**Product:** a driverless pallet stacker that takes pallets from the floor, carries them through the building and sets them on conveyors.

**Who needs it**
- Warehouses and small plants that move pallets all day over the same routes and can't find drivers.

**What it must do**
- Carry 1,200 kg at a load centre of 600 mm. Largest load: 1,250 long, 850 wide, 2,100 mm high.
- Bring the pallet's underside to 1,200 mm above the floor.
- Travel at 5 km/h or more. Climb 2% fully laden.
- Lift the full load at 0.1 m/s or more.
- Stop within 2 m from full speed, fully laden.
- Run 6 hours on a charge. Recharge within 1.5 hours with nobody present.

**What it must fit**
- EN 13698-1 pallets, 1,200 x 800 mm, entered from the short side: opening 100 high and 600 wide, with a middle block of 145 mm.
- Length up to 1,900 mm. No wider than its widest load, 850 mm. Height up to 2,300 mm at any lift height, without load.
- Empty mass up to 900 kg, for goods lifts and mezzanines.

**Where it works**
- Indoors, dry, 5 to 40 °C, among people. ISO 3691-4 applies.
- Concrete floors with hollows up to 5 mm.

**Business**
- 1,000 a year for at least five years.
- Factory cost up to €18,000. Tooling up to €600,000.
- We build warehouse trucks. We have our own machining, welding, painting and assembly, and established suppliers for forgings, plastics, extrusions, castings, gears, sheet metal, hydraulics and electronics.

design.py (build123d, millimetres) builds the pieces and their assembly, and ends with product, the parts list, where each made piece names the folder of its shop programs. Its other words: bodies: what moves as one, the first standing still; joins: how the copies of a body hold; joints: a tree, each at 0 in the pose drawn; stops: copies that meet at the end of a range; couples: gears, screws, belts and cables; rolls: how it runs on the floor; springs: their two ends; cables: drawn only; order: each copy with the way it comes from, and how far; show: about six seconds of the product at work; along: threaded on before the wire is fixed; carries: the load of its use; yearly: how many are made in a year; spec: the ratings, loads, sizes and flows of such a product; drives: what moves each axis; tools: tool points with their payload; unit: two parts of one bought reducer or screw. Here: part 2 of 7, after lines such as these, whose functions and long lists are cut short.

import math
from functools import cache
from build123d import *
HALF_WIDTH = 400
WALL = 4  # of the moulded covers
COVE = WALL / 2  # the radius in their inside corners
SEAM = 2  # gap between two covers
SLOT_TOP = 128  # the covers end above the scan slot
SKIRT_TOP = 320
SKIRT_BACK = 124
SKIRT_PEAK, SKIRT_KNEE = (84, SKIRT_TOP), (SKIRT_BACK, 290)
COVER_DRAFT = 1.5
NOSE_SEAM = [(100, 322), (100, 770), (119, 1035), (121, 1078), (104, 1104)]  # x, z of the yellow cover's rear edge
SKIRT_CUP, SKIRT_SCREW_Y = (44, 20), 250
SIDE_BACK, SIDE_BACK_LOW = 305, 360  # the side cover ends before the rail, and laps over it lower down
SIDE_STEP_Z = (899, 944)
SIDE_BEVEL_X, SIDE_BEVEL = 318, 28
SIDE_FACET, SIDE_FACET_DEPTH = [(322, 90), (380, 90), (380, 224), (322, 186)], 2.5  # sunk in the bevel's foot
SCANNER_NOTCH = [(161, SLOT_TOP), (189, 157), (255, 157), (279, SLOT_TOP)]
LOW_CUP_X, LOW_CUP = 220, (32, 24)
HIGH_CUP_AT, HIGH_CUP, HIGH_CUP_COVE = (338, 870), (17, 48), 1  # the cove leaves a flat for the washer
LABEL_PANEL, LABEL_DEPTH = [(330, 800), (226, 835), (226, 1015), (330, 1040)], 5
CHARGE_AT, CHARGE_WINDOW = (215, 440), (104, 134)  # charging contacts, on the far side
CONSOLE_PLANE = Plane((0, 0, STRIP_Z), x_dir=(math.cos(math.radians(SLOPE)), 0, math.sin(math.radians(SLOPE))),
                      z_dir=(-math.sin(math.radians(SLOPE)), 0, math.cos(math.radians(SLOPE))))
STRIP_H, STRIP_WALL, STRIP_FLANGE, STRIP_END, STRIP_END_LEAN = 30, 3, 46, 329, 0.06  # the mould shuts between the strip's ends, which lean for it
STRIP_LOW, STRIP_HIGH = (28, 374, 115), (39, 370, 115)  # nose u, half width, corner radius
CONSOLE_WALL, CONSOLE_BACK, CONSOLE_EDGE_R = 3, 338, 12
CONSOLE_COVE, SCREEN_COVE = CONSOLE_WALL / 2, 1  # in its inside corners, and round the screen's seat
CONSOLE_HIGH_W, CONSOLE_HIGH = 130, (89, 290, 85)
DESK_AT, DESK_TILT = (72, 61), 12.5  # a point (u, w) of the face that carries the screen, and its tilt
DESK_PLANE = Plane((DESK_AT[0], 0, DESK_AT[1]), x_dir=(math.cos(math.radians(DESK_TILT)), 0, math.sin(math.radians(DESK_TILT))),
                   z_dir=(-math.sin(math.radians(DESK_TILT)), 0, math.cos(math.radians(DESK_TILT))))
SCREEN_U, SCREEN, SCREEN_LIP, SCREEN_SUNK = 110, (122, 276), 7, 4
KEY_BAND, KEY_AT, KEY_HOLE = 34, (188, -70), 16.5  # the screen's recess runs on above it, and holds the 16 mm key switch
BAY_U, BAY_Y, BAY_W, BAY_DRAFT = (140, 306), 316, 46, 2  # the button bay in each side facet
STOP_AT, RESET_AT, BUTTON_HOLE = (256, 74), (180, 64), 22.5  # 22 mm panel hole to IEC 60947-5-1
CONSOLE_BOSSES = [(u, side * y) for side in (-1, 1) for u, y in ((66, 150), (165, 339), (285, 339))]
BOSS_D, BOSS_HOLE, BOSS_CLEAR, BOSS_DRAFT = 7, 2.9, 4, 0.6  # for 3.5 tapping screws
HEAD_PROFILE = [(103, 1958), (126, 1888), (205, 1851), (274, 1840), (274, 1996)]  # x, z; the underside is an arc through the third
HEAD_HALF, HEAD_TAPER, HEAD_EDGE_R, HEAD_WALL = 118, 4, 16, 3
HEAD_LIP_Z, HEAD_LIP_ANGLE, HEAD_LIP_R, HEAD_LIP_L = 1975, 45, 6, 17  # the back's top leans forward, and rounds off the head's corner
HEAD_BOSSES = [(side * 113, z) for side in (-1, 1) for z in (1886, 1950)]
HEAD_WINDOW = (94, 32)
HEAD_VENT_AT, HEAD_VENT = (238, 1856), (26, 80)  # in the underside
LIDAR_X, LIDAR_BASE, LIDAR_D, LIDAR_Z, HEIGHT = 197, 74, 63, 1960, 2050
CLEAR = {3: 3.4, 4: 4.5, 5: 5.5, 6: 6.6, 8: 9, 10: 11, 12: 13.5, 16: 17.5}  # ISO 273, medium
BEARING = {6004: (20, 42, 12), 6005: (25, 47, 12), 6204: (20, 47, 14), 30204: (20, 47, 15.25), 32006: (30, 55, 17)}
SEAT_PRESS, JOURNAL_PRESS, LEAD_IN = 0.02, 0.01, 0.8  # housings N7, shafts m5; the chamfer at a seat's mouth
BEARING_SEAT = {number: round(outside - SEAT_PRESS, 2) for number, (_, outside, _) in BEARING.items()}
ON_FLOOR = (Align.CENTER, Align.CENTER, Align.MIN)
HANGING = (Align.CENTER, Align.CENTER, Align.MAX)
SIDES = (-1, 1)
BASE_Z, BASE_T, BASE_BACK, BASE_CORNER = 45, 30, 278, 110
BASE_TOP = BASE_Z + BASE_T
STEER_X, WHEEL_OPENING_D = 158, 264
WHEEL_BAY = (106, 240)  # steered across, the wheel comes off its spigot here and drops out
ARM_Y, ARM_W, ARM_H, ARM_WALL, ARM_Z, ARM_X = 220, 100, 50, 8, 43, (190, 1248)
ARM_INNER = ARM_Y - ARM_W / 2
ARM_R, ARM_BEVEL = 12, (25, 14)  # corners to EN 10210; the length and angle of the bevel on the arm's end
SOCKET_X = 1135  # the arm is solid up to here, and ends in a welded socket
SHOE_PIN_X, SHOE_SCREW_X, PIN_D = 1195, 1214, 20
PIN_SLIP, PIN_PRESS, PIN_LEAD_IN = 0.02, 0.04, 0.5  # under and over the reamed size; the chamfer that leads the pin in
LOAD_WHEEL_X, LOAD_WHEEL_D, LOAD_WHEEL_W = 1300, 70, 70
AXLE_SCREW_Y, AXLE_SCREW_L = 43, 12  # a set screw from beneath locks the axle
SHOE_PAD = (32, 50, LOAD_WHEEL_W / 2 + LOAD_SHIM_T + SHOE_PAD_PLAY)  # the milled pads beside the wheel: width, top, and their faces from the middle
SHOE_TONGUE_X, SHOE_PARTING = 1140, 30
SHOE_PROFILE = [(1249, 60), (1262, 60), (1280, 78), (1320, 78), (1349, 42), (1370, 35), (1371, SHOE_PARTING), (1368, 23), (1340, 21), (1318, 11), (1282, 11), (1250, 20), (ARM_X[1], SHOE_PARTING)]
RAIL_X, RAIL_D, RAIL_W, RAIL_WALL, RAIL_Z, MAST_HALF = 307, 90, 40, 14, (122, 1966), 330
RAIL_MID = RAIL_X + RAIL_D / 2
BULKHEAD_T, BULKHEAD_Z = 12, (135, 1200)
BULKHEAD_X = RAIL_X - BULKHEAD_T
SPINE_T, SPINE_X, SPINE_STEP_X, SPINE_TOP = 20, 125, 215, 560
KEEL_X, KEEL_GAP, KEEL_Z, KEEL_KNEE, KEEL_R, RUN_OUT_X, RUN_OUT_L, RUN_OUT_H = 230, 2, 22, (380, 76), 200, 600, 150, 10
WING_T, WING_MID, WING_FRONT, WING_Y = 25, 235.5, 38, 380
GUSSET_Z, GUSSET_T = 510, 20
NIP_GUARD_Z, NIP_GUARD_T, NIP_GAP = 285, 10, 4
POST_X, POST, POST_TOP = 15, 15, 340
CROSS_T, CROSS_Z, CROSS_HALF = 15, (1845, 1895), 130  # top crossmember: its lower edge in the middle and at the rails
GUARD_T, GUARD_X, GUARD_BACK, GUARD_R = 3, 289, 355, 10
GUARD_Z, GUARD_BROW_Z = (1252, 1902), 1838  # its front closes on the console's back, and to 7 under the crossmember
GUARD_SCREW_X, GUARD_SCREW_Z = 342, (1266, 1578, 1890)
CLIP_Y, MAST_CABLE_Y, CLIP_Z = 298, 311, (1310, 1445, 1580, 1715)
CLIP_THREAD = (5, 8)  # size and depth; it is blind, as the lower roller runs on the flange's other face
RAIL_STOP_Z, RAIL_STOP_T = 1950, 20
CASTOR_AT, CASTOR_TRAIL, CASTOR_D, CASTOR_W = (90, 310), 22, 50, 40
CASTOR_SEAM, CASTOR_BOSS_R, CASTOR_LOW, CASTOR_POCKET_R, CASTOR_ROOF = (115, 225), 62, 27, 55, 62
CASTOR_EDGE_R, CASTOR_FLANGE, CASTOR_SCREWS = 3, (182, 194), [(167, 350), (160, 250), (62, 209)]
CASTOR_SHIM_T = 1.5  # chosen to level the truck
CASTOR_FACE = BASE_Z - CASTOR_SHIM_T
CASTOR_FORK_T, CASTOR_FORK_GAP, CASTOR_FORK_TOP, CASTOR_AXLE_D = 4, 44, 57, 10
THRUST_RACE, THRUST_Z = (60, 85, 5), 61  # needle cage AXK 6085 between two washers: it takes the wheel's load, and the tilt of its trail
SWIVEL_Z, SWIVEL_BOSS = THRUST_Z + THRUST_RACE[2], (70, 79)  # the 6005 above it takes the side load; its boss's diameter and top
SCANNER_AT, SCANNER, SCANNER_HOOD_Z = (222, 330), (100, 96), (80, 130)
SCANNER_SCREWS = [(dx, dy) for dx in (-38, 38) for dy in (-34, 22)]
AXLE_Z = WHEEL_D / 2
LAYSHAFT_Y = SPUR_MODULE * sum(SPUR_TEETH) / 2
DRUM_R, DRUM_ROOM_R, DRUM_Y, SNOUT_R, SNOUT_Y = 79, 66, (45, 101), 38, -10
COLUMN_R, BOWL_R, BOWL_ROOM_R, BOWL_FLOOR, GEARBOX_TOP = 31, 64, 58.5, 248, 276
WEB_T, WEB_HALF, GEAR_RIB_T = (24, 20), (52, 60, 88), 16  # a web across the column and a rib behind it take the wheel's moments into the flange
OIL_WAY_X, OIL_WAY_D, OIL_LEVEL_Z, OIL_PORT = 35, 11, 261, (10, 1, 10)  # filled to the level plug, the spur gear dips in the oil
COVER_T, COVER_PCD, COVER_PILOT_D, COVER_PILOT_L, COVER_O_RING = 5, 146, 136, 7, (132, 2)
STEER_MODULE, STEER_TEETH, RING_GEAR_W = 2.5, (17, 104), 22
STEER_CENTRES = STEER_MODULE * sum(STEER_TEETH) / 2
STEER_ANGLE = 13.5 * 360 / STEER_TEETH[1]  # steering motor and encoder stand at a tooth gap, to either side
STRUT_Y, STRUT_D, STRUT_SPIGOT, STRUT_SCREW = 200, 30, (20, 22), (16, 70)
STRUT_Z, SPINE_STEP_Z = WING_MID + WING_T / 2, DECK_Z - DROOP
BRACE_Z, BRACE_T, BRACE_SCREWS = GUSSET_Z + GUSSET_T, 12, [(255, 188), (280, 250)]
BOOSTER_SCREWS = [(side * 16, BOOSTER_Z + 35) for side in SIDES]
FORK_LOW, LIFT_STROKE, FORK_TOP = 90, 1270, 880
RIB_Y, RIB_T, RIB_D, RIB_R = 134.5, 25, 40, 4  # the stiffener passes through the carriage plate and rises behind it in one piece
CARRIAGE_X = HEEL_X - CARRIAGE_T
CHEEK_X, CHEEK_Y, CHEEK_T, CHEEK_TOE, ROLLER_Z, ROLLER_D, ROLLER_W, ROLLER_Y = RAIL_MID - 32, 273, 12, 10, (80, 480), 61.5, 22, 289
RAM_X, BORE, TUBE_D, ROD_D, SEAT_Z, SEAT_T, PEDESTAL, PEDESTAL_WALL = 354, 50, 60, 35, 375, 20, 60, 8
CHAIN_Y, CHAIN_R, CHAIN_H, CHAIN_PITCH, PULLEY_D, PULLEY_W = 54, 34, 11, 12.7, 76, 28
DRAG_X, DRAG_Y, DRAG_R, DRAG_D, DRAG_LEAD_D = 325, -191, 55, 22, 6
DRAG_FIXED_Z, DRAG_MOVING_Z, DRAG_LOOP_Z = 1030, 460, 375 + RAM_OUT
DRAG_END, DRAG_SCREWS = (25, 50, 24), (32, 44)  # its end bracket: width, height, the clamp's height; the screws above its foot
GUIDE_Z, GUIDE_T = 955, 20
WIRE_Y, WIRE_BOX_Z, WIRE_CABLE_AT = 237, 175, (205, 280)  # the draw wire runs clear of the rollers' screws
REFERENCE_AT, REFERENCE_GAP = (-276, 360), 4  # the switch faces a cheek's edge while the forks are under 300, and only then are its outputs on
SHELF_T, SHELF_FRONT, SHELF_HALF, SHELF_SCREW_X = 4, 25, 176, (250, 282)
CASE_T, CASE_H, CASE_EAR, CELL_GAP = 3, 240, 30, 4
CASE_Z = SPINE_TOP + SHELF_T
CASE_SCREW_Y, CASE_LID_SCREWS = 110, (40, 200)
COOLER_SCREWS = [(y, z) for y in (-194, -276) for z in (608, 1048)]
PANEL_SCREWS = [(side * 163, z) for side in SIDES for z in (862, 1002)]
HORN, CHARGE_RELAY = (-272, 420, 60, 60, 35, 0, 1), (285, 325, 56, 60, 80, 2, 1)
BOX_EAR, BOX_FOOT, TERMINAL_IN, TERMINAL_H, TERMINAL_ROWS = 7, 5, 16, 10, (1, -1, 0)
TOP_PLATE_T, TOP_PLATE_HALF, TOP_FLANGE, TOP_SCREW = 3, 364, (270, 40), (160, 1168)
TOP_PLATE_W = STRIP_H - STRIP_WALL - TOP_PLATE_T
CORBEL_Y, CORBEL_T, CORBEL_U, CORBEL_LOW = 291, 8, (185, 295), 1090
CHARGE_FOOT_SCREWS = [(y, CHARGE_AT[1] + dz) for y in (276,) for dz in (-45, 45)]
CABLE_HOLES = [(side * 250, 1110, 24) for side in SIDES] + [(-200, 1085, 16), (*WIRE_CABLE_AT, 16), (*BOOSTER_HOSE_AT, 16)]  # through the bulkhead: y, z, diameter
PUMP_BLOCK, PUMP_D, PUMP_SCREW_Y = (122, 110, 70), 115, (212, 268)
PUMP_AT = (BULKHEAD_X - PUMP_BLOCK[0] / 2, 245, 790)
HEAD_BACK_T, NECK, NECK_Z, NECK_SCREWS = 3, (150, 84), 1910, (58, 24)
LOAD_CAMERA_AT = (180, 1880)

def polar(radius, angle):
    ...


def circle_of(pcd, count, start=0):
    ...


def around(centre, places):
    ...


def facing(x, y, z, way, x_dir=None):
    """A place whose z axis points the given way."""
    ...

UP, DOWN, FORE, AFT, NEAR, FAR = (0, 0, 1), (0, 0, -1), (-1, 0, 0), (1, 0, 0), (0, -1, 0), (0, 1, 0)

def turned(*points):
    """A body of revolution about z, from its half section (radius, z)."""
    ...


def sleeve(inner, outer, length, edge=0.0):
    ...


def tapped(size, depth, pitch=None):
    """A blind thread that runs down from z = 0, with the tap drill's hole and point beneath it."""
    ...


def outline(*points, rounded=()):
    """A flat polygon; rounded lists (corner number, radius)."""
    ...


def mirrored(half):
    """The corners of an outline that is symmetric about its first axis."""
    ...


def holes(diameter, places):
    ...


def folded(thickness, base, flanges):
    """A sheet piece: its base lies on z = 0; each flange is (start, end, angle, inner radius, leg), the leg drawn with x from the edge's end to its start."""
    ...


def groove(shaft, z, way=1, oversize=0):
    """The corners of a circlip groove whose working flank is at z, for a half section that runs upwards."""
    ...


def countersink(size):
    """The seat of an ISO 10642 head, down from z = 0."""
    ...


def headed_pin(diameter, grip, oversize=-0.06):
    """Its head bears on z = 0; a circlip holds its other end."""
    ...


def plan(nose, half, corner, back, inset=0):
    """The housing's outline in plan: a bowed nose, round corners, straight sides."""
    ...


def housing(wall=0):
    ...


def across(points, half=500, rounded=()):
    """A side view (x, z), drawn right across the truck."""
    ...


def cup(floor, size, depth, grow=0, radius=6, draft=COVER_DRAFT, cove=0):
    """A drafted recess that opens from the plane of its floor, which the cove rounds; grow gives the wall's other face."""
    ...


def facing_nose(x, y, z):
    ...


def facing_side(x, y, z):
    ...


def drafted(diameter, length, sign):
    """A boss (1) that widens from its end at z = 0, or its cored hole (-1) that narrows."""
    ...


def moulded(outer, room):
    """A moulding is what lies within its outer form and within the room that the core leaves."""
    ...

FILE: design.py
def side_form(side, wall):
    """The side cover's outer form, or with a wall its inner one: the housing, closed towards the rail."""
    lap, slant = (SIDE_BACK_LOW - wall, SIDE_STEP_Z[0] - 0.45 * wall), (SIDE_BACK - wall, SIDE_STEP_Z[1] - 0.45 * wall)
    with BuildPart() as reach:
        for y in (MAST_HALF - 10, HALF_WIDTH + 10):
            less = (y - MAST_HALF) * math.tan(math.radians(COVER_DRAFT))
            with BuildSketch(Plane.XZ.offset(-side * y)):
                add(outline((60 - wall, 105 - wall), (lap[0] - less, 105 - wall), (lap[0] - less, lap[1] - 0.45 * less), (slant[0] - less, slant[1] - 0.45 * less),
                            (slant[0] - less, 1250), (60 - wall, 1250), rounded=[(3, COVE + wall), *([(2, COVE + 1)] if wall else [])]))
        loft(ruled=True)
    bevel = Plane((SIDE_BEVEL_X, side * HALF_WIDTH, 0), z_dir=(math.sin(math.radians(SIDE_BEVEL)), side * math.cos(math.radians(SIDE_BEVEL)), 0))
    with BuildPart() as facet:
        with BuildSketch(Plane.XZ.offset(-side * (HALF_WIDTH + 2))):
            Polygon(*SIDE_FACET, align=None)
            offset(amount=0.5 * wall + 3)
        extrude(amount=60, dir=(0, -side, 0), taper=COVER_DRAFT)
        split(bisect_by=bevel.offset(-wall - SIDE_FACET_DEPTH), keep=Keep.TOP)
    with BuildPart() as label:
        with BuildSketch(Plane.XZ.offset(-side * (HALF_WIDTH - LABEL_DEPTH - wall))):
            Polygon(*LABEL_PANEL[::-1], align=None)
            offset(amount=0.4 * wall + 1)
        with BuildSketch(Plane.XZ.offset(-side * (HALF_WIDTH + 2))):
            Polygon(*LABEL_PANEL[::-1], align=None)
            offset(amount=1.4 * wall + LABEL_DEPTH + 3)
        loft(ruled=True)
        fillet(label.faces().sort_by(Axis((0, 0, 0), (0, side, 0)))[0].edges(), COVE)
    with BuildPart() as form:
        add(housing(wall))
        add(label.part, mode=Mode.SUBTRACT)
        if wall:
            fillet(form.edges(Select.NEW), COVE)
        add(reach.part, mode=Mode.INTERSECT)
        split(bisect_by=bevel.offset(-wall), keep=Keep.BOTTOM)
        add(facet.part, mode=Mode.SUBTRACT)
        if wall:
            back = [face for face in form.faces() if face.normal_at().X > 0.6 and face.bounding_box().size.Y > 40]
            fillet([edge for face in back for edge in face.edges() if min(abs(v.Y) for v in edge.vertices()) > MAST_HALF], COVE)
        low = cup(facing_side(LOW_CUP_X, side * (WING_Y + WALL), WING_MID), LOW_CUP, 30, wall, radius=8, cove=COVE)
        high = cup(facing_side(HIGH_CUP_AT[0], side * (MAST_HALF + WALL), HIGH_CUP_AT[1]), (HIGH_CUP[0] - 3, HIGH_CUP[1] - 3), 80, wall, radius=5, cove=HIGH_CUP_COVE)
        for recess in (low, high):
            add(recess, mode=Mode.SUBTRACT)
            if wall:
                fillet(form.edges(Select.NEW), COVE)
    return form.part


@cache
def side_cover_forms(side):
    front = [(x + SEAM, z) for x, z in NOSE_SEAM]
    edge = [(SKIRT_BACK + SEAM, SLOT_TOP), *SCANNER_NOTCH, (SIDE_BEVEL_X, SLOT_TOP), (SIDE_BACK_LOW + 6, SLOT_TOP + 32), (SIDE_BACK_LOW + 6, 1240), (front[-1][0], 1240), *front[:0:-1],
            (front[0][0], SKIRT_TOP + 24), (SKIRT_PEAK[0] + 5, SKIRT_TOP + 3), (SKIRT_BACK + SEAM, SKIRT_KNEE[1] + 1)]
    with BuildPart() as room:
        add(across(edge, rounded=[(front[1], 1500), *((corner, 10) for corner in SCANNER_NOTCH[1:3])]))
        split(bisect_by=Plane((0, side * MAST_HALF, 0), z_dir=(0, side, 0)))
        add(side_form(side, WALL), mode=Mode.SUBTRACT)
        for x, y, z in ((LOW_CUP_X, WING_Y, WING_MID), (HIGH_CUP_AT[0], MAST_HALF, HIGH_CUP_AT[1])):
            with BuildSketch(facing_side(x, side * y, z)):
                Circle(CLEAR[6] / 2)
            extrude(amount=WALL + 1, both=True, mode=Mode.SUBTRACT)
        if side > 0:
            add(cup(facing_side(CHARGE_AT[0], HALF_WIDTH + 1, CHARGE_AT[1]).reverse(), CHARGE_WINDOW, 10), mode=Mode.SUBTRACT)
    return side_form(side, 0), room.part


def make_near_side_cover():
    return moulded(*side_cover_forms(-1))


def make_far_side_cover():
    return moulded(*side_cover_forms(1))


def band(low, high, w0, w1, back, inset=0, lean=0.02):
    """A ruled body between two plans of the console's frame; its back leans in."""
    with BuildPart() as body:
        loft([Plane.XY.offset(w0) * plan(*low, back, inset), Plane.XY.offset(w1) * plan(*high, back - lean * (w1 - w0), inset)], ruled=True)
    return body.part


def between(low, high, share):
    return tuple(a + (b - a) * share for a, b in zip(low, high))


@cache
def light_strip_forms():
    low, top = between(STRIP_LOW, STRIP_HIGH, -1 / 3), STRIP_H - STRIP_WALL
    outer = band(low, STRIP_HIGH, -10, STRIP_H, STRIP_END, lean=STRIP_END_LEAN)
    with BuildPart() as inner:
        add(band(low, between(STRIP_LOW, STRIP_HIGH, top / STRIP_H), -10, top, STRIP_END - STRIP_WALL, STRIP_WALL, STRIP_END_LEAN))
        fillet(inner.faces().sort_by(Axis.Z)[-1].edges() + inner.faces().sort_by(Axis.X)[-1].edges().sort_by(Axis.Z)[1:3], STRIP_WALL / 2)
    with BuildPart() as room:
        Box(800, 800, STRIP_H + 10, align=ON_FLOOR)
        add(inner.part, mode=Mode.SUBTRACT)
        nose, half, corner = STRIP_HIGH
        add(band((nose - 1, half + 7, corner), (nose, half + 6, corner), -5, STRIP_H + 5, 380, STRIP_FLANGE - 2), mode=Mode.SUBTRACT)
        extrude(holes(BOSS_CLEAR, CONSOLE_BOSSES), STRIP_H + 5, mode=Mode.SUBTRACT)
    return outer, room.part


def make_light_strip():
    return moulded(*light_strip_forms())


def bay_wall(side, u=0, w=BAY_W):
    """The wall that carries the buttons, in the console's frame."""
    lean = math.radians(BAY_DRAFT)
    return Plane((u, side * (BAY_Y - (w - BAY_W) * math.tan(lean)), w), x_dir=(1, 0, 0), z_dir=(0, side * math.cos(lean), math.sin(lean)))


def console_form(wall):
    low = between(STRIP_HIGH, CONSOLE_HIGH, -(5 + wall) / (CONSOLE_HIGH_W - STRIP_H))
    thicker = lambda row: (row[0] + 1.12 * wall, row[1] - 1.28 * wall, row[2] - wall)
    seat = DESK_PLANE.offset(-SCREEN_SUNK).shift_origin(DESK_PLANE.offset(-SCREEN_SUNK).from_local_coords((SCREEN_U + KEY_BAND / 2, 0, 0)))
    recesses = [cup(Plane((sum(BAY_U) / 2, side * (BAY_Y + 50), BAY_W)), (BAY_U[1] - BAY_U[0], 100), 90, wall, draft=BAY_DRAFT, cove=CONSOLE_COVE) for side in SIDES]
    recesses.append(cup(seat, (SCREEN[0] + KEY_BAND + 1, SCREEN[1] + 1), 8, wall, draft=DESK_TILT + 3, cove=SCREEN_COVE))
    sides = band(thicker(low), thicker(CONSOLE_HIGH), STRIP_H - 5 - wall, CONSOLE_HIGH_W, CONSOLE_BACK - wall)
    with BuildPart() as form:
        add(sides)
        split(bisect_by=DESK_PLANE.offset(-wall), keep=Keep.BOTTOM)
        fillet(form.faces().sort_by(Axis.Z)[-1].edges(), CONSOLE_EDGE_R - wall)
        if wall:
            add(sides.fillet(CONSOLE_COVE, sides.faces().sort_by(Axis.X)[-1].edges().sort_by(Axis.Z)[1:3]), mode=Mode.INTERSECT)
        for recess in recesses:
            add(recess, mode=Mode.SUBTRACT)
            if wall:
                fillet(form.edges(Select.NEW), CONSOLE_COVE)
    return form.part


@cache
def console_forms():
    with BuildPart() as inner:
        add(console_form(CONSOLE_WALL))
        with Locations(*[(*at, STRIP_H) for at in CONSOLE_BOSSES]):
            add(drafted(BOSS_D, 34, 1), mode=Mode.SUBTRACT)
    with BuildPart() as room:
        with Locations((0, 0, STRIP_H)):
            Box(800, 800, 120, align=ON_FLOOR)
        add(inner.part, mode=Mode.SUBTRACT)
        for u, y in CONSOLE_BOSSES:
            with Locations((u, y, STRIP_H)):
                add(drafted(BOSS_HOLE, 23 if u < BAY_U[0] else 13, -1), mode=Mode.SUBTRACT)
        middle = DESK_PLANE.from_local_coords((SCREEN_U, 0, -SCREEN_SUNK))
        window = ((SCREEN[0] - 2 * SCREEN_LIP) * math.cos(math.radians(DESK_TILT)) - 2, SCREEN[1] - 2 * SCREEN_LIP - 2)
        add(cup(Plane((middle.X, 0, middle.Z + 30), x_dir=(1, 0, 0), z_dir=(0, 0, -1)), window, 60, radius=3), mode=Mode.SUBTRACT)
    return console_form(0), room.part


KEY_SEAT = DESK_PLANE.location * Pos(*KEY_AT, -SCREEN_SUNK)


def make_console():
    with BuildPart() as console:
        add(moulded(*console_forms()))
        for side in (-1, 1):
            for at in (STOP_AT, RESET_AT):
                with Locations(bay_wall(side, *at)):
                    Cylinder(BUTTON_HOLE / 2, 2 * CONSOLE_WALL + 2, mode=Mode.SUBTRACT)
        with Locations(KEY_SEAT):
            Cylinder(KEY_HOLE / 2, 2 * CONSOLE_WALL + 2, mode=Mode.SUBTRACT)
    return console.part


def head_form(wall):
    top, chin, belly, heel, crown = HEAD_PROFILE
    rise = (crown[1] - top[1]) / (crown[0] - top[0])
    with BuildPart() as form:
        with BuildSketch(Plane.XZ):
            with BuildLine():
                ThreePointArc(chin, belly, heel)
                Polyline(heel, (heel[0] + 40, heel[1] - 1), (crown[0] + 40, crown[1] + 40 * rise), top, chin)
            make_face()
            if wall:
                offset(amount=-wall, kind=Kind.INTERSECTION)
        extrude(amount=150, both=True)
        for side in (-1, 1):
            flank = Plane((heel[0], side * (HEAD_HALF - wall), 0), z_dir=(-math.sin(math.radians(HEAD_TAPER)), side * math.cos(math.radians(HEAD_TAPER)), 0))
            split(bisect_by=flank, keep=Keep.BOTTOM)
        split(bisect_by=Plane.YZ.offset(heel[0] - 0.01), keep=Keep.BOTTOM)
        fillet([edge for edge in form.edges() if edge.center().X < heel[0] - 1], HEAD_EDGE_R - wall)
    return form.part


def head_face():
    """The inside of the head's front face, where its camera looks out."""
    (x0, z0), (x1, z1) = HEAD_PROFILE[:2]
    return Plane(((x0 + x1) / 2, 0, (z0 + z1) / 2), x_dir=(0, -1, 0), z_dir=(z1 - z0, 0, x0 - x1)).offset(-HEAD_WALL)


@cache
def head_shell_forms():
    back = HEAD_PROFILE[3][0]
    with BuildPart() as inner:
        add(head_form(HEAD_WALL))
        for y, z in HEAD_BOSSES:  # eight-sided screw ribs, which run out in the flanks
            with BuildSketch(facing_nose(back + 1, y, z)):
                RegularPolygon(BOSS_D / 2, 8, major_radius=False, rotation=22.5)
            extrude(amount=130, taper=-BOSS_DRAFT, mode=Mode.SUBTRACT)
    knee = back - HEAD_BACK_T, HEAD_LIP_Z + HEAD_LIP_R * math.tan(math.radians(HEAD_LIP_ANGLE / 2))
    lip, = around(knee, [polar(80, 90 + HEAD_LIP_ANGLE)])
    with BuildPart() as room:
        add(across([(20, 1800), (knee[0], 1800), knee, lip, (20, lip[1])], 150, rounded=[(knee, HEAD_LIP_R)]))
        add(inner.part, mode=Mode.SUBTRACT)
        with Locations(*[facing_nose(back - HEAD_BACK_T, y, z) for y, z in HEAD_BOSSES]):
            add(drafted(BOSS_HOLE, 29, -1), mode=Mode.SUBTRACT)
        add(cup(facing_nose(HEAD_PROFILE[0][0], 0, head_face().origin.Z).reverse(), HEAD_WINDOW, 30, radius=4), mode=Mode.SUBTRACT)
    return head_form(0), room.part


def lidar_opening():
    return cup(Plane((LIDAR_X, 0, LIDAR_Z - 4)), (LIDAR_BASE + 2, LIDAR_BASE + 2), 120, radius=4)


def head_vent():
    return cup(Plane((HEAD_VENT_AT[0], 0, HEAD_VENT_AT[1]), x_dir=AFT, z_dir=DOWN), HEAD_VENT, 70, radius=4)


def make_head_shell():
    with BuildPart() as shell:
        add(moulded(*head_shell_forms()))
        add(lidar_opening(), mode=Mode.SUBTRACT)
        add(head_vent(), mode=Mode.SUBTRACT)
    return shell.part


# ================================================================ chassis and mast: one weldment
def castor_body(side, grow=0):
    """The castor housing in plan, where it fills the base plate's corner."""
    with BuildSketch() as body:
        add(outline((-10, side * (CASTOR_SEAM[1] - grow)), (CASTOR_SEAM[0] + grow, side * (CASTOR_SEAM[1] - grow)), (CASTOR_SEAM[0] + grow, side * 420), (-10, side * 420), rounded=[(1, 18 + grow)]))
        with Locations((CASTOR_AT[0], side * CASTOR_AT[1])):
            Circle(CASTOR_BOSS_R + grow)
        fillet([v for v in body.vertices() if abs(v.X - CASTOR_SEAM[0] - grow) < 0.01 and 30 < abs(abs(v.Y) - CASTOR_AT[1]) < CASTOR_BOSS_R + grow and
                abs(math.dist((v.X, abs(v.Y)), CASTOR_AT) - CASTOR_BOSS_R - grow) < 0.01], 14 - grow)
    return body.sketch


def make_base_plate():
    outer, bridge = ARM_Y + ARM_W / 2, CARRIAGE_X - RIB_D - 5
    with BuildPart() as plate:
        with BuildSketch():
            add(plan(0, HALF_WIDTH, BASE_CORNER, 420))
            half = [(-10, 420), (BASE_BACK, 420), (BASE_BACK, outer), (ARM_X[0], outer), (ARM_X[0], ARM_INNER), (KEEL_X - KEEL_GAP, ARM_INNER), (KEEL_X - KEEL_GAP, ARM_INNER - SPINE_T),
                    (bridge, ARM_INNER - SPINE_T), (bridge, 70), (RAM_X + 38, 38)]
            add(outline(*mirrored(half)), mode=Mode.INTERSECT)
            for side in SIDES:
                add(castor_body(side, 1.5), mode=Mode.SUBTRACT)
            add(holes(WHEEL_OPENING_D, [(STEER_X, 0)]), mode=Mode.SUBTRACT)
            with Locations((STEER_X - WHEEL_BAY[0] / 2, 0)):
                RectangleRounded(*WHEEL_BAY, 12, mode=Mode.SUBTRACT)
            add(holes(CLEAR[8], [(x, side * y) for x, y in CASTOR_SCREWS for side in SIDES]), mode=Mode.SUBTRACT)
            add(holes(12, [(STEER_X, side * STRUT_Y) for side in SIDES]), mode=Mode.SUBTRACT)  # for the key of the strut's screw
        extrude(amount=BASE_T)
        fillet([e for e in plate.edges().filter_by(Axis.Z) if abs(e.center().X - BASE_BACK) < 0.1 and abs(e.center().Y) > HALF_WIDTH - 1], 20)
    return plate.part


def make_spine():
    """Drawn in side view: x along the truck, y up. Its step is the deck's lower stop."""
    keel = [(KEEL_X, BASE_TOP), (KEEL_X, KEEL_Z), (RUN_OUT_X - RUN_OUT_L, KEEL_Z), (RUN_OUT_X, ARM_Z - RUN_OUT_H / 2), (RUN_OUT_X, ARM_Z + RUN_OUT_H / 2), KEEL_KNEE, (RAIL_X, BULKHEAD_Z[0])]
    with BuildPart() as spine:
        with BuildSketch():
            add(outline((SPINE_X + 35, BASE_TOP), *keel, (BULKHEAD_X, BULKHEAD_Z[0]), (BULKHEAD_X, SPINE_TOP), (SPINE_STEP_X + 20, SPINE_TOP), (SPINE_STEP_X, SPINE_STEP_Z), (SPINE_X, SPINE_STEP_Z),
                        (SPINE_X, WING_MID - 20), (SPINE_X + 35, SLOT_TOP + 20), rounded=[(2, 10), (6, KEEL_R), (11, 4), (13, 30), (14, 30)]))
        extrude(amount=SPINE_T)
        with Locations(*[facing(x, SPINE_TOP, SPINE_T / 2, (0, 1, 0)) for x in SHELF_SCREW_X]):
            add(tapped(8, 20), mode=Mode.SUBTRACT)
    return spine.part


def box_screws(box):
    """Where a bought box is screwed down: an ear above and one below, at opposite corners."""
    y, z, width, height, *_ = box
    return [(y + k * (width / 2 - 9), z + k * (height / 2 + BOX_EAR)) for k in SIDES]


WIRE_BOX_SCREWS = [(WIRE_Y - 25, WIRE_BOX_Z + 47), (WIRE_Y - 60, WIRE_BOX_Z - 27)]
DRAG_FIXED_SCREWS = [(DRAG_Y - DRAG_R, DRAG_FIXED_Z + dz) for dz in DRAG_SCREWS]


def make_bulkhead():
    """Drawn as seen from the forks: x across the truck, y up."""
    low, top = BULKHEAD_Z
    inner = ARM_INNER - SPINE_T
    with BuildPart() as plate:
        with BuildSketch():
            add(outline((-inner, BASE_TOP), (inner, BASE_TOP), (inner, low), (MAST_HALF, low), (MAST_HALF, top), (-MAST_HALF, top), (-MAST_HALF, low), (-inner, low)))
            with Locations((0, GUIDE_Z - 16), (0, GUIDE_Z + GUIDE_T + 16)):
                RectangleRounded(180, 30, 5, mode=Mode.SUBTRACT)  # room for the spanner at the chain anchors
            for y, z, diameter in (*CABLE_HOLES, (PUMP_AT[1] - 5, PUMP_AT[2] + PUMP_BLOCK[2] / 2, 30)):
                add(holes(diameter, [(y, z)]), mode=Mode.SUBTRACT)
            add(holes(CLEAR[10], [(y, PUMP_AT[2] + PUMP_BLOCK[2] / 2) for y in PUMP_SCREW_Y]), mode=Mode.SUBTRACT)
            add(holes(CLEAR[6], [(side * TOP_SCREW[0], TOP_SCREW[1]) for side in SIDES]), mode=Mode.SUBTRACT)
            add(holes(CLEAR[8], BOOSTER_SCREWS), mode=Mode.SUBTRACT)
            add(holes(8, [(side * CASE_SCREW_Y, CASE_Z + CASE_H + CASE_EAR / 2) for side in SIDES]), mode=Mode.SUBTRACT)
            add(holes(6, [*COOLER_SCREWS, *PANEL_SCREWS, *CHARGE_FOOT_SCREWS]), mode=Mode.SUBTRACT)
            add(holes(5, [*box_screws(HORN), *box_screws(CHARGE_RELAY), *WIRE_BOX_SCREWS, *DRAG_FIXED_SCREWS]), mode=Mode.SUBTRACT)
            add(holes(SENSOR_D, [REFERENCE_AT]), mode=Mode.SUBTRACT)
        extrude(amount=BULKHEAD_T)
    return plate.part


def make_wing():
    """Carries a strut, a scanner and the covers; the near one is the far one turned over."""
    x, y = SCANNER_AT
    with BuildPart() as wing:
        with BuildSketch():
            add(outline((SPINE_X, ARM_INNER), (BULKHEAD_X, ARM_INNER), (BULKHEAD_X, WING_Y), (135, WING_Y), (WING_FRONT, 285), (WING_FRONT, 220), rounded=[(2, 8), (3, 30), (4, 15), (5, 15)]))
            add(holes(CLEAR[5], [(x + dx, y + dy) for dx, dy in SCANNER_SCREWS]), mode=Mode.SUBTRACT)
            add(holes(34, [(x, y - 18)]), mode=Mode.SUBTRACT)
            add(holes(STRUT_SPIGOT[0], [(STEER_X, STRUT_Y)]), mode=Mode.SUBTRACT)
        extrude(amount=WING_T)
        with Locations(facing(WING_FRONT, SKIRT_SCREW_Y, WING_T / 2, FORE), facing(LOW_CUP_X, WING_Y, WING_T / 2, (0, 1, 0))):
            add(tapped(6, 15), mode=Mode.SUBTRACT)
    return wing.part


def make_gusset():
    with BuildPart() as gusset:
        with BuildSketch():
            add(outline((SPINE_STEP_X + 22, ARM_INNER), (BULKHEAD_X, ARM_INNER), (BULKHEAD_X, MAST_HALF), (BULKHEAD_X - 18, MAST_HALF), (SPINE_STEP_X + 22, ARM_INNER + 25), rounded=[(3, 8), (4, 30)]))
            add(holes(10, BRACE_SCREWS), mode=Mode.SUBTRACT)
        extrude(amount=GUSSET_T)
    return gusset.part


def make_nip_guard():
    """Fills the nips between a pinion and the steering gear; the near one is the far one turned over."""
    inner, pinion = ARM_INNER - SPINE_T, around((STEER_X, 0), [polar(STEER_CENTRES, STEER_ANGLE)])
    gear_d, pinion_d = (STEER_MODULE * (teeth + 2) + 2 * NIP_GAP for teeth in STEER_TEETH[::-1])
    with BuildPart() as guard:
        with BuildSketch() as flat:
            add(outline((SPINE_STEP_X - 10, inner), (BULKHEAD_X, inner), (BULKHEAD_X, 55), (SPINE_STEP_X - 10, 55)))
            add(holes(gear_d, [(STEER_X, 0)]), mode=Mode.SUBTRACT)
            add(holes(pinion_d, pinion), mode=Mode.SUBTRACT)
            fillet([v for v in flat.vertices() if abs(math.dist((v.X, v.Y), pinion[0]) - pinion_d / 2) < 0.01 and abs(math.dist((v.X, v.Y), (STEER_X, 0)) - gear_d / 2) < 0.01], 2)
        extrude(amount=NIP_GUARD_T)
    return guard.part

def make_corbel():
    """The console's plate lies on its sloping edge; drawn in side view"""
    tip, knee = ((p.X, p.Z) for p in (CONSOLE_PLANE.from_local_coords((u, 0, TOP_PLATE_W)) for u in CORBEL_U))
    with BuildPart() as corbel:
        with BuildSketch():
            add(outline((BULKHEAD_X, CORBEL_LOW), (BULKHEAD_X, knee[1]), knee, tip, (tip[0], tip[1] - 12), rounded=[(3, 3), (4, 8)]))
        extrude(amount=CORBEL_T)
    return corbel.part


def make_nose_post():
    with BuildPart() as post:
        Box(POST, POST, POST_TOP - BASE_TOP, align=ON_FLOOR)
    return post.part


def make_arm():
    with BuildPart() as arm:
        with BuildSketch(Plane.YZ.offset(ARM_X[0])):
            RectangleRounded(ARM_W, ARM_H, ARM_R)
        extrude(amount=SOCKET_X - ARM_X[0])
    return arm.part


BEVEL_START = (ARM_X[1] - ARM_BEVEL[0], 0, ARM_H / 2)


def make_arm_socket():
    """The pin's holes are placed from the inside of the roof, which the shoe's tongue bears on."""
    with BuildPart() as socket:
        with BuildSketch(Plane.YZ.offset(SOCKET_X)):
            RectangleRounded(ARM_W, ARM_H, ARM_R)
            RectangleRounded(ARM_W - 2 * ARM_WALL, ARM_H - 2 * ARM_WALL, ARM_R - ARM_WALL, mode=Mode.SUBTRACT)
        extrude(amount=ARM_X[1] - SOCKET_X)
        split(bisect_by=Plane(BEVEL_START, z_dir=(math.sin(math.radians(ARM_BEVEL[1])), 0, math.cos(math.radians(ARM_BEVEL[1])))), keep=Keep.BOTTOM)
        with Locations(facing(SHOE_PIN_X, 0, 0, (0, 1, 0))):
            Cylinder(PIN_D / 2, ARM_W + 2, mode=Mode.SUBTRACT)
        with Locations(*[facing(SHOE_PIN_X, side * ARM_W / 2, 0, (0, side, 0)) for side in SIDES]):
            Cone(PIN_D / 2, PIN_D / 2 + PIN_LEAD_IN, PIN_LEAD_IN, align=HANGING, mode=Mode.SUBTRACT)
        with Locations((SHOE_SCREW_X, 0, ARM_H / 2)):
            Cylinder(CLEAR[8] / 2, ARM_WALL + 1, align=HANGING, mode=Mode.SUBTRACT)
            add(countersink(8), mode=Mode.SUBTRACT)
    return socket.part


def mast_rail(side):
    """A channel with its back on y = 0, open towards the truck's middle; x = 0 is its middle."""
    with BuildPart() as rail:
        with BuildSketch(Plane.XY.offset(RAIL_Z[0])):
            with Locations((0, -side * RAIL_W / 2)):
                Rectangle(RAIL_D, RAIL_W)
            with Locations((0, -side * (RAIL_W / 2 + RAIL_WALL))):
                Rectangle(RAIL_D - 2 * RAIL_WALL, RAIL_W, mode=Mode.SUBTRACT)
        extrude(amount=RAIL_Z[1] - RAIL_Z[0])
        web = [(GUARD_SCREW_X, z, 6) for z in GUARD_SCREW_Z] + [(*HIGH_CUP_AT, 6), (GUARD_SCREW_X, RAIL_STOP_Z, CLEAR[8])]
        for x, z, diameter in web:
            with Locations(facing(x - RAIL_MID, 0, z, (0, side, 0))):
                Cylinder(diameter / 2, RAIL_WALL + 1, align=HANGING, mode=Mode.SUBTRACT)
        with Locations(*[facing(-RAIL_D / 2, side * (CLIP_Y - MAST_HALF), z, FORE) for z in CLIP_Z]):
            add(tapped(*CLIP_THREAD), mode=Mode.SUBTRACT)
    return rail.part


def make_near_rail():
    return mast_rail(-1)


def make_far_rail():
    return mast_rail(1)


NECK_BOLTS = [(side * NECK_SCREWS[0], NECK_Z + dz) for side in SIDES for dz in (-NECK_SCREWS[1], NECK_SCREWS[1])]
LOAD_CAMERA_SCREWS = [(LOAD_CAMERA_AT[0] + dy, LOAD_CAMERA_AT[1] + 15) for dy in (-22, 22)]


def make_crossmember():
    """Drawn as seen from the forks: x across the truck, y up."""
    end, inner = MAST_HALF - 6, MAST_HALF - RAIL_W
    half = [(RAIL_Z[1], end), (CROSS_Z[1], end), (CROSS_Z[1], inner - 15), (CROSS_Z[0], CROSS_HALF)]
    with BuildPart() as plate:
        with BuildSketch():
            add(outline(*[(y, z) for z, y in mirrored(half)], rounded=[(k, 40) for k in (2, 3, 4, 5)]))
            add(holes(CLEAR[8], NECK_BOLTS), mode=Mode.SUBTRACT)
            add(holes(5, LOAD_CAMERA_SCREWS), mode=Mode.SUBTRACT)
        extrude(amount=CROSS_T)
    return plate.part


def make_pedestal():
    with BuildPart() as tube:
        with BuildSketch():
            RectangleRounded(PEDESTAL, PEDESTAL, PEDESTAL_WALL + 4)
            RectangleRounded(PEDESTAL - 2 * PEDESTAL_WALL, PEDESTAL - 2 * PEDESTAL_WALL, 4, mode=Mode.SUBTRACT)
        extrude(amount=SEAT_Z - SEAT_T - BASE_TOP)
    return tube.part


def make_cylinder_seat():
    with BuildPart() as seat:
        with BuildSketch():
            add(outline(*mirrored([(RAIL_X - RAM_X, 60), (-20, 60), (10, 35), (36, 35)]), rounded=[(3, 8), (4, 8)]))
            Circle(20.4 / 2, mode=Mode.SUBTRACT)
        extrude(amount=SEAT_T)
    return seat.part


def make_cylinder_guide():
    """Steadies the cylinder's top and holds the chains' fixed ends."""
    with BuildPart() as guide:
        with BuildSketch():
            add(outline(*mirrored([(RAIL_X - RAM_X, 125), (-20, 110), (8, 50), (8, 0.1)])))
            Circle(42)
            add(outline(*mirrored([(-60, 130), (11, 130), (11, 35), (38, 35)])), mode=Mode.INTERSECT)
            Circle(TUBE_D / 2 + 0.5, mode=Mode.SUBTRACT)
            add(holes(CLEAR[12], [(-CHAIN_R, side * CHAIN_Y) for side in SIDES]), mode=Mode.SUBTRACT)
        extrude(amount=GUIDE_T)
    return guide.part


def make_rail_stop():
    """Lies in the rail's top, where the upper roller meets it; drawn in side view"""
    low, half = FORK_LOW + LIFT_STROKE + ROLLER_Z[1] + ROLLER_D / 2, RAIL_D / 2 - RAIL_WALL - 0.5
    with BuildPart() as stop:
        with BuildSketch():
            add(outline(*[(RAIL_MID + x, z) for z, x in mirrored([(low, 15), (low + 40, half), (RAIL_Z[1] - 2, half)])], rounded=[(k, 3) for k in range(6)]))
            add(holes(8, [(GUARD_SCREW_X, RAIL_STOP_Z)]), mode=Mode.SUBTRACT)
        extrude(amount=RAIL_STOP_T)
    return stop.part


def mast_guard_blank():
    """Its front lies flat with x up the mast; the legs lap round the rails."""
    half, low, high = MAST_HALF - GUARD_R, *GUARD_Z
    leg_start = GUARD_X + GUARD_T + GUARD_R
    front = outline(*mirrored([(low, half), (high - 14, half), (high - 14, half - 25), (GUARD_BROW_Z, half - 130)]))
    depth, flanges = GUARD_BACK - leg_start, []
    for side in SIDES:
        along = lambda z: z - low if side > 0 else high - 14 - z
        with BuildSketch() as leg:
            add(outline((along(low), 0), (along(high - 14), 0), (along(high), depth - 20), (along(high), depth), (along(low), depth), rounded=[(3, 6), (4, 12)]))
            add(holes(CLEAR[6], [(along(z), GUARD_SCREW_X - leg_start) for z in GUARD_SCREW_Z]), mode=Mode.SUBTRACT)
        edge = [(high - 14, side * half), (low, side * half)][::side]
        flanges.append((*edge, 90, GUARD_R, leg.sketch))
    return GUARD_T, front, flanges


def make_mast_guard():
    return folded(*mast_guard_blank())


def make_cable_clip():
    """P-clip for an 8 mm cable: its foot lies on z = 0, its screw on the origin."""
    reach = MAST_CABLE_Y - CLIP_Y
    with BuildPart() as clip:
        with BuildSketch(Plane.XZ):
            with Locations((reach, 5.5)):
                Circle(5.5)
            with Locations((-6, 0)):
                Rectangle(reach + 6, 1.6, align=(Align.MIN, Align.MIN))
            with Locations((reach, 5.5)):
                Circle(4.2, mode=Mode.SUBTRACT)
        extrude(amount=6, both=True)
        Cylinder(CLEAR[5] / 2, 4, mode=Mode.SUBTRACT)
    return clip.part


# ================================================================ load wheels and castors
SHOE_TONGUE = (ARM_W - 4 * ARM_WALL - 2, ARM_Z - ARM_H / 2 + ARM_WALL + 2, ARM_Z + ARM_H / 2 - ARM_WALL)  # width, underside, top; it clears inside corners as large as the wall


def shoe_body(stock=0):
    """x as in the truck, z from the floor; stock is left on the tongue's top."""
    lean = math.tan(math.radians(1.5))
    width, under, top = SHOE_TONGUE
    with BuildPart() as shoe:
        with BuildSketch(Plane.XZ):
            add(outline(*SHOE_PROFILE, rounded=[(1, 12), (2, 25), (3, 25), (4, 20), (8, 20), (9, 25), (10, 25)]))
        extrude(amount=ARM_W, both=True)
        with BuildSketch(Plane.YZ.offset(ARM_X[1] - 10)):
            add(outline(*[(y, z) for z, y in mirrored([(0, ARM_W / 2 - SHOE_PARTING * lean), (SHOE_PARTING, ARM_W / 2), (80, ARM_W / 2 - (80 - SHOE_PARTING) * lean)])]))
        extrude(amount=150, mode=Mode.INTERSECT)
        for side in SIDES:
            corner = Vector(SHOE_PROFILE[6][0] - 30, side * ARM_W / 2, SHOE_PARTING)
            for up in SIDES:
                split(bisect_by=Plane(corner, z_dir=(0.4, side * 0.9, up * 0.03)), keep=Keep.BOTTOM)
        for z in (under, SHOE_PARTING, top + stock):
            less = 2 * abs(z - SHOE_PARTING) * lean
            with BuildSketch(Plane.XY.offset(z)):
                with Locations(((SHOE_TONGUE_X + ARM_X[1] + 8) / 2, 0)):
                    RectangleRounded(ARM_X[1] + 8 - SHOE_TONGUE_X - less, width - less, 5)
        loft(ruled=True)
    return shoe.part


def wheel_pocket(stock=0):
    """Cored well clear of the wheel; stock is left on the two pads."""
    r, axle = LOAD_WHEEL_D / 2 + 2.5, LOAD_WHEEL_D / 2
    with BuildPart() as pocket:
        with BuildSketch(Plane.XZ):
            with Locations((LOAD_WHEEL_X, axle)):
                Circle(r)
            add(outline((LOAD_WHEEL_X - r - 1.6, 0), (LOAD_WHEEL_X + r + 1.6, 0), (LOAD_WHEEL_X + r - 0.1, axle + 2), (LOAD_WHEEL_X - r + 0.1, axle + 2)))
        extrude(amount=ARM_W, both=True)
        with BuildSketch(Plane.YZ.offset(LOAD_WHEEL_X - 50)):
            add(outline((-LOAD_WHEEL_W / 2 - 4.5, 0), (LOAD_WHEEL_W / 2 + 4.5, 0), (LOAD_WHEEL_W / 2 + 3.5, 75), (-LOAD_WHEEL_W / 2 - 3.5, 75)))
        extrude(amount=100, mode=Mode.INTERSECT)
        width, top, face = SHOE_PAD
        with Locations(*[(LOAD_WHEEL_X, side * (face - stock + 5), 0) for side in SIDES]):
            Box(width, 10, top, align=ON_FLOOR, mode=Mode.SUBTRACT)
    return pocket.part


def make_wheel_shoe():
    with BuildPart() as shoe:
        add(shoe_body())
        add(wheel_pocket(), mode=Mode.SUBTRACT)
        with Locations(facing(SHOE_PIN_X, 0, ARM_Z, (0, 1, 0)), facing(LOAD_WHEEL_X, 0, LOAD_WHEEL_D / 2, (0, 1, 0))):
            Cylinder(PIN_D / 2, ARM_W + 2, mode=Mode.SUBTRACT)
        with Locations((SHOE_SCREW_X, 0, SHOE_TONGUE[2])):
            add(tapped(8, 20), mode=Mode.SUBTRACT)
        with Locations((LOAD_WHEEL_X, AXLE_SCREW_Y)):
            Cylinder(6 / 2, LOAD_WHEEL_D / 2, align=ON_FLOOR, mode=Mode.SUBTRACT)
    return shoe.part


def puller_pin(head=0):
    """As long as the arm is wide, with a puller thread in each end; it slips in, up to a head of the length given."""
    r, half = (PIN_D - PIN_SLIP) / 2, ARM_W / 2 - 0.5
    tight = (PIN_D + PIN_PRESS) / 2
    end = [(r, half - head), (tight, half - head + PIN_LEAD_IN), (tight, half - 0.5), (tight - 0.5, half)] if head else [(r, half - 2), (r - 1, half)]
    with BuildPart() as pin:
        add(turned((0, -half), (r - 1, -half), (r, 2 - half), *end, (0, half)))
        with Locations(facing(0, 0, half, UP), facing(0, 0, -half, DOWN)):
            add(tapped(8, 12), mode=Mode.SUBTRACT)
    return pin.part


def make_shoe_pin():
    """Only its head is pressed, into the socket's outer wall, so the press bears on the arm and not on the shoe"""
    return puller_pin(head=ARM_WALL)


def make_load_axle():
    return puller_pin()


def make_load_wheel():
    r, half, seat, width = LOAD_WHEEL_D / 2, LOAD_WHEEL_W / 2, BEARING_SEAT[6004], BEARING[6004][2]
    side = [(18, half - width), (seat / 2, half - width), (seat / 2, half), (r - 2, half), (r, half - 2)]
    return turned(*side, *[(a, -b) for a, b in reversed(side)])


def make_wheel_spacer():
    return sleeve(PIN_D + 0.5, 26, LOAD_WHEEL_W - 2 * BEARING[6004][2], 0.4)


def castor_flange():
    with BuildSketch() as flange:
        add(plan(0, HALF_WIDTH, BASE_CORNER, 420, 10))
        add(outline((-10, CASTOR_FLANGE[1]), CASTOR_FLANGE, (CASTOR_FLANGE[0], 420), (-10, 420), rounded=[(1, 50)]), mode=Mode.INTERSECT)
    return flange.sketch


def castor_corner():
    with BuildSketch() as corner:
        add(castor_body(1))
        add(plan(0, HALF_WIDTH, BASE_CORNER, 420), mode=Mode.INTERSECT)
    return corner.sketch


def castor_casting(stock=0):
    """The far one; x and y as in the truck, z from the floor. It parts at the flange's face, where stock is left."""
    diameter, top = SWIVEL_BOSS
    with BuildPart() as casting:
        for shape, z in ((castor_corner(), BASE_TOP), (castor_corner(), CASTOR_LOW), (castor_flange(), CASTOR_LOW)):
            with BuildSketch(Plane.XY.offset(CASTOR_FACE + stock)):
                add(shape)
            extrude(amount=z - CASTOR_FACE - stock, taper=1.5)
        fillet([edge for edge in casting.faces().sort_by(Axis.Z)[-1].edges() if edge.center().X < CASTOR_AT[0] / 2 and edge.center().Y > CASTOR_SEAM[1] + 5 or edge.center().Y > HALF_WIDTH - 5], CASTOR_EDGE_R)
        with Locations(CASTOR_AT):
            add(turned((0, BASE_TOP - 1), (diameter / 2 + 1, BASE_TOP - 1), (diameter / 2, top), (0, top)))
    return casting.part


def castor_pocket(prints=0):
    """The room that the wheel swivels in; with prints, its core, which leaves stock on the roof."""
    r, beyond = CASTOR_POCKET_R, [(0, CASTOR_LOW - prints), (CASTOR_POCKET_R - 0.05 * prints, CASTOR_LOW - prints)] if prints else [(0, CASTOR_LOW)]
    pad = ROOF_RECESS[0] / 2 - 0.5
    roof = [(pad, CASTOR_ROOF), (pad - ROOF_STOCK, CASTOR_ROOF - ROOF_STOCK), (0, CASTOR_ROOF - ROOF_STOCK)] if prints else [(0, CASTOR_ROOF)]
    return Pos(*CASTOR_AT) * turned(*beyond, (r, CASTOR_LOW), (r - 1.2, CASTOR_ROOF - 3), (r - 4.2, CASTOR_ROOF), *roof)


CASTOR_LOCK_ANGLE, CASTOR_LOCK_Z, CASTOR_LOCK_D = 140, 40, 7
SWIVEL_SHOULDER_D, KINGPIN_HOLE = 41, 14.5
ROOF_RECESS, ROOF_STOCK, THRUST_GROOVE = (89, CASTOR_ROOF + 1), 1, (THRUST_RACE[0] - 1, THRUST_RACE[1] + 0.2)


@cache
def make_far_castor_housing():
    seat, top, (inner, outer), (recess, roof) = BEARING_SEAT[6005] / 2, SWIVEL_BOSS[1], THRUST_GROOVE, ROOF_RECESS
    with BuildPart() as housing:
        add(castor_casting())
        add(castor_pocket(), mode=Mode.SUBTRACT)
        with Locations(CASTOR_AT):
            add(turned((0, CASTOR_ROOF), (recess / 2, CASTOR_ROOF), (recess / 2, roof), (outer / 2, roof), (outer / 2, SWIVEL_Z), (inner / 2, SWIVEL_Z), (inner / 2, roof), (SWIVEL_SHOULDER_D / 2, roof),
                       (SWIVEL_SHOULDER_D / 2, SWIVEL_Z), (seat, SWIVEL_Z), (seat, top - LEAD_IN), (seat + LEAD_IN, top), (0, top)), mode=Mode.SUBTRACT)
        with Locations(*[(x, y, CASTOR_FACE) for x, y in CASTOR_SCREWS]):
            Cylinder(8 / 2, BASE_T, align=HANGING, mode=Mode.SUBTRACT)
        with Locations(facing(*CASTOR_AT, CASTOR_LOCK_Z, (*polar(1, CASTOR_LOCK_ANGLE), 0), UP)):
            Cylinder(CASTOR_LOCK_D / 2, 100, align=ON_FLOOR, mode=Mode.SUBTRACT)  # takes a rod that holds the swivel for service
    return housing.part


def make_near_castor_housing():
    with BuildPart() as housing:
        mirror(make_far_castor_housing(), about=Plane.XZ)
    return housing.part


def make_castor_shim():
    with BuildPart() as shim:
        with BuildSketch():
            add(castor_flange())
            add(castor_body(1, 1.5), mode=Mode.SUBTRACT)
            add(holes(CLEAR[8], CASTOR_SCREWS), mode=Mode.SUBTRACT)
        extrude(amount=CASTOR_SHIM_T)
    return shim.part


def castor_fork_blank():
    """The crown lies flat, its underside on z = 0 and the kingpin on the origin."""
    t, front, back = CASTOR_FORK_T, -18, CASTOR_TRAIL + 14
    half, drop = CASTOR_FORK_GAP / 2 - t, CASTOR_FORK_TOP - 2 * t - CASTOR_D / 2
    with BuildSketch() as crown:
        add(outline(*mirrored([(front, half), (back, half)])))
        Circle(KINGPIN_HOLE / 2, mode=Mode.SUBTRACT)
    flanges = []
    for side in SIDES:
        along = lambda x: x - front if side > 0 else back - x
        with BuildSketch() as leg:
            add(outline((along(front), 0), (along(back), 0), (along(back), drop + 13), (along(CASTOR_TRAIL - 10), drop + 13), (along(front), 12), rounded=[(2, 12), (3, 10)]))
            add(holes(CASTOR_AXLE_D, [(along(CASTOR_TRAIL), drop)]), mode=Mode.SUBTRACT)
        flanges.append((*[(back, side * half), (front, side * half)][::side], -90, t, leg.sketch))
    return t, crown.sketch, flanges


def make_castor_fork():
    return folded(*castor_fork_blank())


def make_kingpin():
    """Its flange stands on z = 0, the fork's crown. The collar stays clear of the ball bearing, so that the load goes through the thrust race."""
    bore, _, width = BEARING[6005]
    flange, bearing = THRUST_Z - CASTOR_FORK_TOP, SWIVEL_Z - CASTOR_FORK_TOP
    r, rim, pilot, top = (bore + JOURNAL_PRESS) / 2, THRUST_RACE[1] / 2 + 0.5, THRUST_RACE[0] / 2 - 0.05, bearing + width + 3
    return turned((0, -CASTOR_FORK_T), (6.5, -CASTOR_FORK_T), (7, 0.5 - CASTOR_FORK_T), (7, 0), (rim, 0), (rim, flange), (pilot, flange), (pilot, flange + 1.5), (15, flange + 1.5), (15, bearing - 0.3), (r, bearing - 0.3),
                  *groove(bore, bearing + width, oversize=JOURNAL_PRESS), (r, top - 0.5), (r - 0.5, top), (0, top))


def make_thrust_cage():
    """The lower washer with the needles."""
    return sleeve(THRUST_RACE[0], THRUST_RACE[1] - 0.2, THRUST_RACE[2] - 1.04)


def make_thrust_washer():
    return sleeve(THRUST_RACE[0] + 0.2, THRUST_RACE[1], 1)


def make_castor_axle():
    return headed_pin(CASTOR_AXLE_D, CASTOR_FORK_GAP + 2 * CASTOR_FORK_T)


def make_castor_sleeve():
    """The wheel's spanner bush with its bearings' inner rings."""
    side = [(CASTOR_AXLE_D / 2, CASTOR_FORK_GAP / 2 - 0.2), (10, CASTOR_FORK_GAP / 2 - 0.2), (10, CASTOR_W / 2 + 0.1), (8, CASTOR_W / 2 + 0.1)]
    return turned(*side, *[(a, -b) for a, b in reversed(side)])


def make_castor_wheel():
    side = [(8.05, CASTOR_W / 2), (CASTOR_D / 2 - 2, CASTOR_W / 2), (CASTOR_D / 2, CASTOR_W / 2 - 2)]
    return turned(*side, *[(a, -b) for a, b in reversed(side)])


# ================================================================ drive unit: x = y = 0 on the steering axis, z from the floor
ALONG_AXLE = facing(0, 0, AXLE_Z, (0, 1, 0))
COVER_SCREWS = circle_of(COVER_PCD, 6)
DRAIN_AT = (0, 52)  # on the cover, beneath the axle


def gearbox_flange():
    half = [(0, -94), (40, -92), (69, -68), (98, 0), (78, 94), (30, LAYSHAFT_Y + 56)]
    with BuildSketch() as flange:
        add(outline(*half, *[(-x, y) for x, y in half[:0:-1]], rounded=[(k, 12) for k in (1, 2, 3, 4, 7, 8, 9, 10)]))
        add(holes(2 * BOWL_R + 1, [(0, LAYSHAFT_Y)]))
    return flange.sketch


def gearbox_casting(stock=0):
    """Parts on x = 0; stock is left on the top face, the cover's face and the snout's end."""
    lean = 0.04 * bool(stock)
    face, end, top, under = DRUM_Y[1] + stock, SNOUT_Y - stock, GEARBOX_TOP + stock, BOWL_FLOOR - 14
    low, waist, port = WEB_HALF
    ridge = lambda half: [(half, top + 0.025 * (100 - half) * bool(stock)), *([(0, top + 2.5)] if stock else []), (-half, top + 0.025 * (100 - half) * bool(stock))]
    with BuildPart() as flange:
        with BuildSketch(Plane.XY.offset(BOWL_FLOOR)):
            add(gearbox_flange())
        extrude(amount=50)
        with BuildSketch(Plane.XZ):
            add(outline((0, GEARBOX_TOP - 17), (100, GEARBOX_TOP - 14), *ridge(100), (-100, GEARBOX_TOP - 14)))
        extrude(amount=150, both=True, mode=Mode.INTERSECT)
    with BuildPart() as web:  # one end takes the level plug
        with BuildSketch(Plane.XZ):
            flank = [(low, AXLE_Z + 35), (waist, under - 4), (port, OIL_LEVEL_Z - 11)]
            add(outline(*flank, *ridge(port), *[(-x, z) for x, z in reversed(flank)]))
        extrude(amount=150, both=True)
        with BuildSketch():
            with Locations((0, LAYSHAFT_Y)):
                add(outline(*mirrored([(-port - 1, WEB_T[1] / 2), (0, WEB_T[0] / 2), (port + 1, WEB_T[1] / 2)])))
        extrude(amount=300, mode=Mode.INTERSECT)
    with BuildPart() as body:
        with Locations(ALONG_AXLE):
            add(turned((0, end - lean * SNOUT_R), (SNOUT_R, end), (SNOUT_R, 24), (SNOUT_R + 5, 30), (DRUM_R - 4, 38), (DRUM_R, 43), (DRUM_R, face), (0, face + lean * DRUM_R)))
        with Locations((0, LAYSHAFT_Y, 0)):
            add(turned((0, AXLE_Z + 50), (COLUMN_R, AXLE_Z + 50), (COLUMN_R, under - 5), (COLUMN_R + 5, under), (BOWL_R - 3, under + 2), (BOWL_R, under + 5), (BOWL_R, GEARBOX_TOP - 2), (0, GEARBOX_TOP - 2)))
        add(turned((0, BOWL_FLOOR - 8), (23, BOWL_FLOOR - 6), (26, BOWL_FLOOR - 3), (26, GEARBOX_TOP - 2), (0, GEARBOX_TOP - 2)))
        add(flange.part)
        add(web.part)
        with BuildSketch(Plane.YZ):
            add(outline((LAYSHAFT_Y + 15, AXLE_Z + 72), (LAYSHAFT_Y + 26, AXLE_Z + 72), (LAYSHAFT_Y + BOWL_R - 3, under + 4), (LAYSHAFT_Y + 15, under + 4)))
        extrude(amount=GEAR_RIB_T / 2, both=True, taper=2)
    return body.part
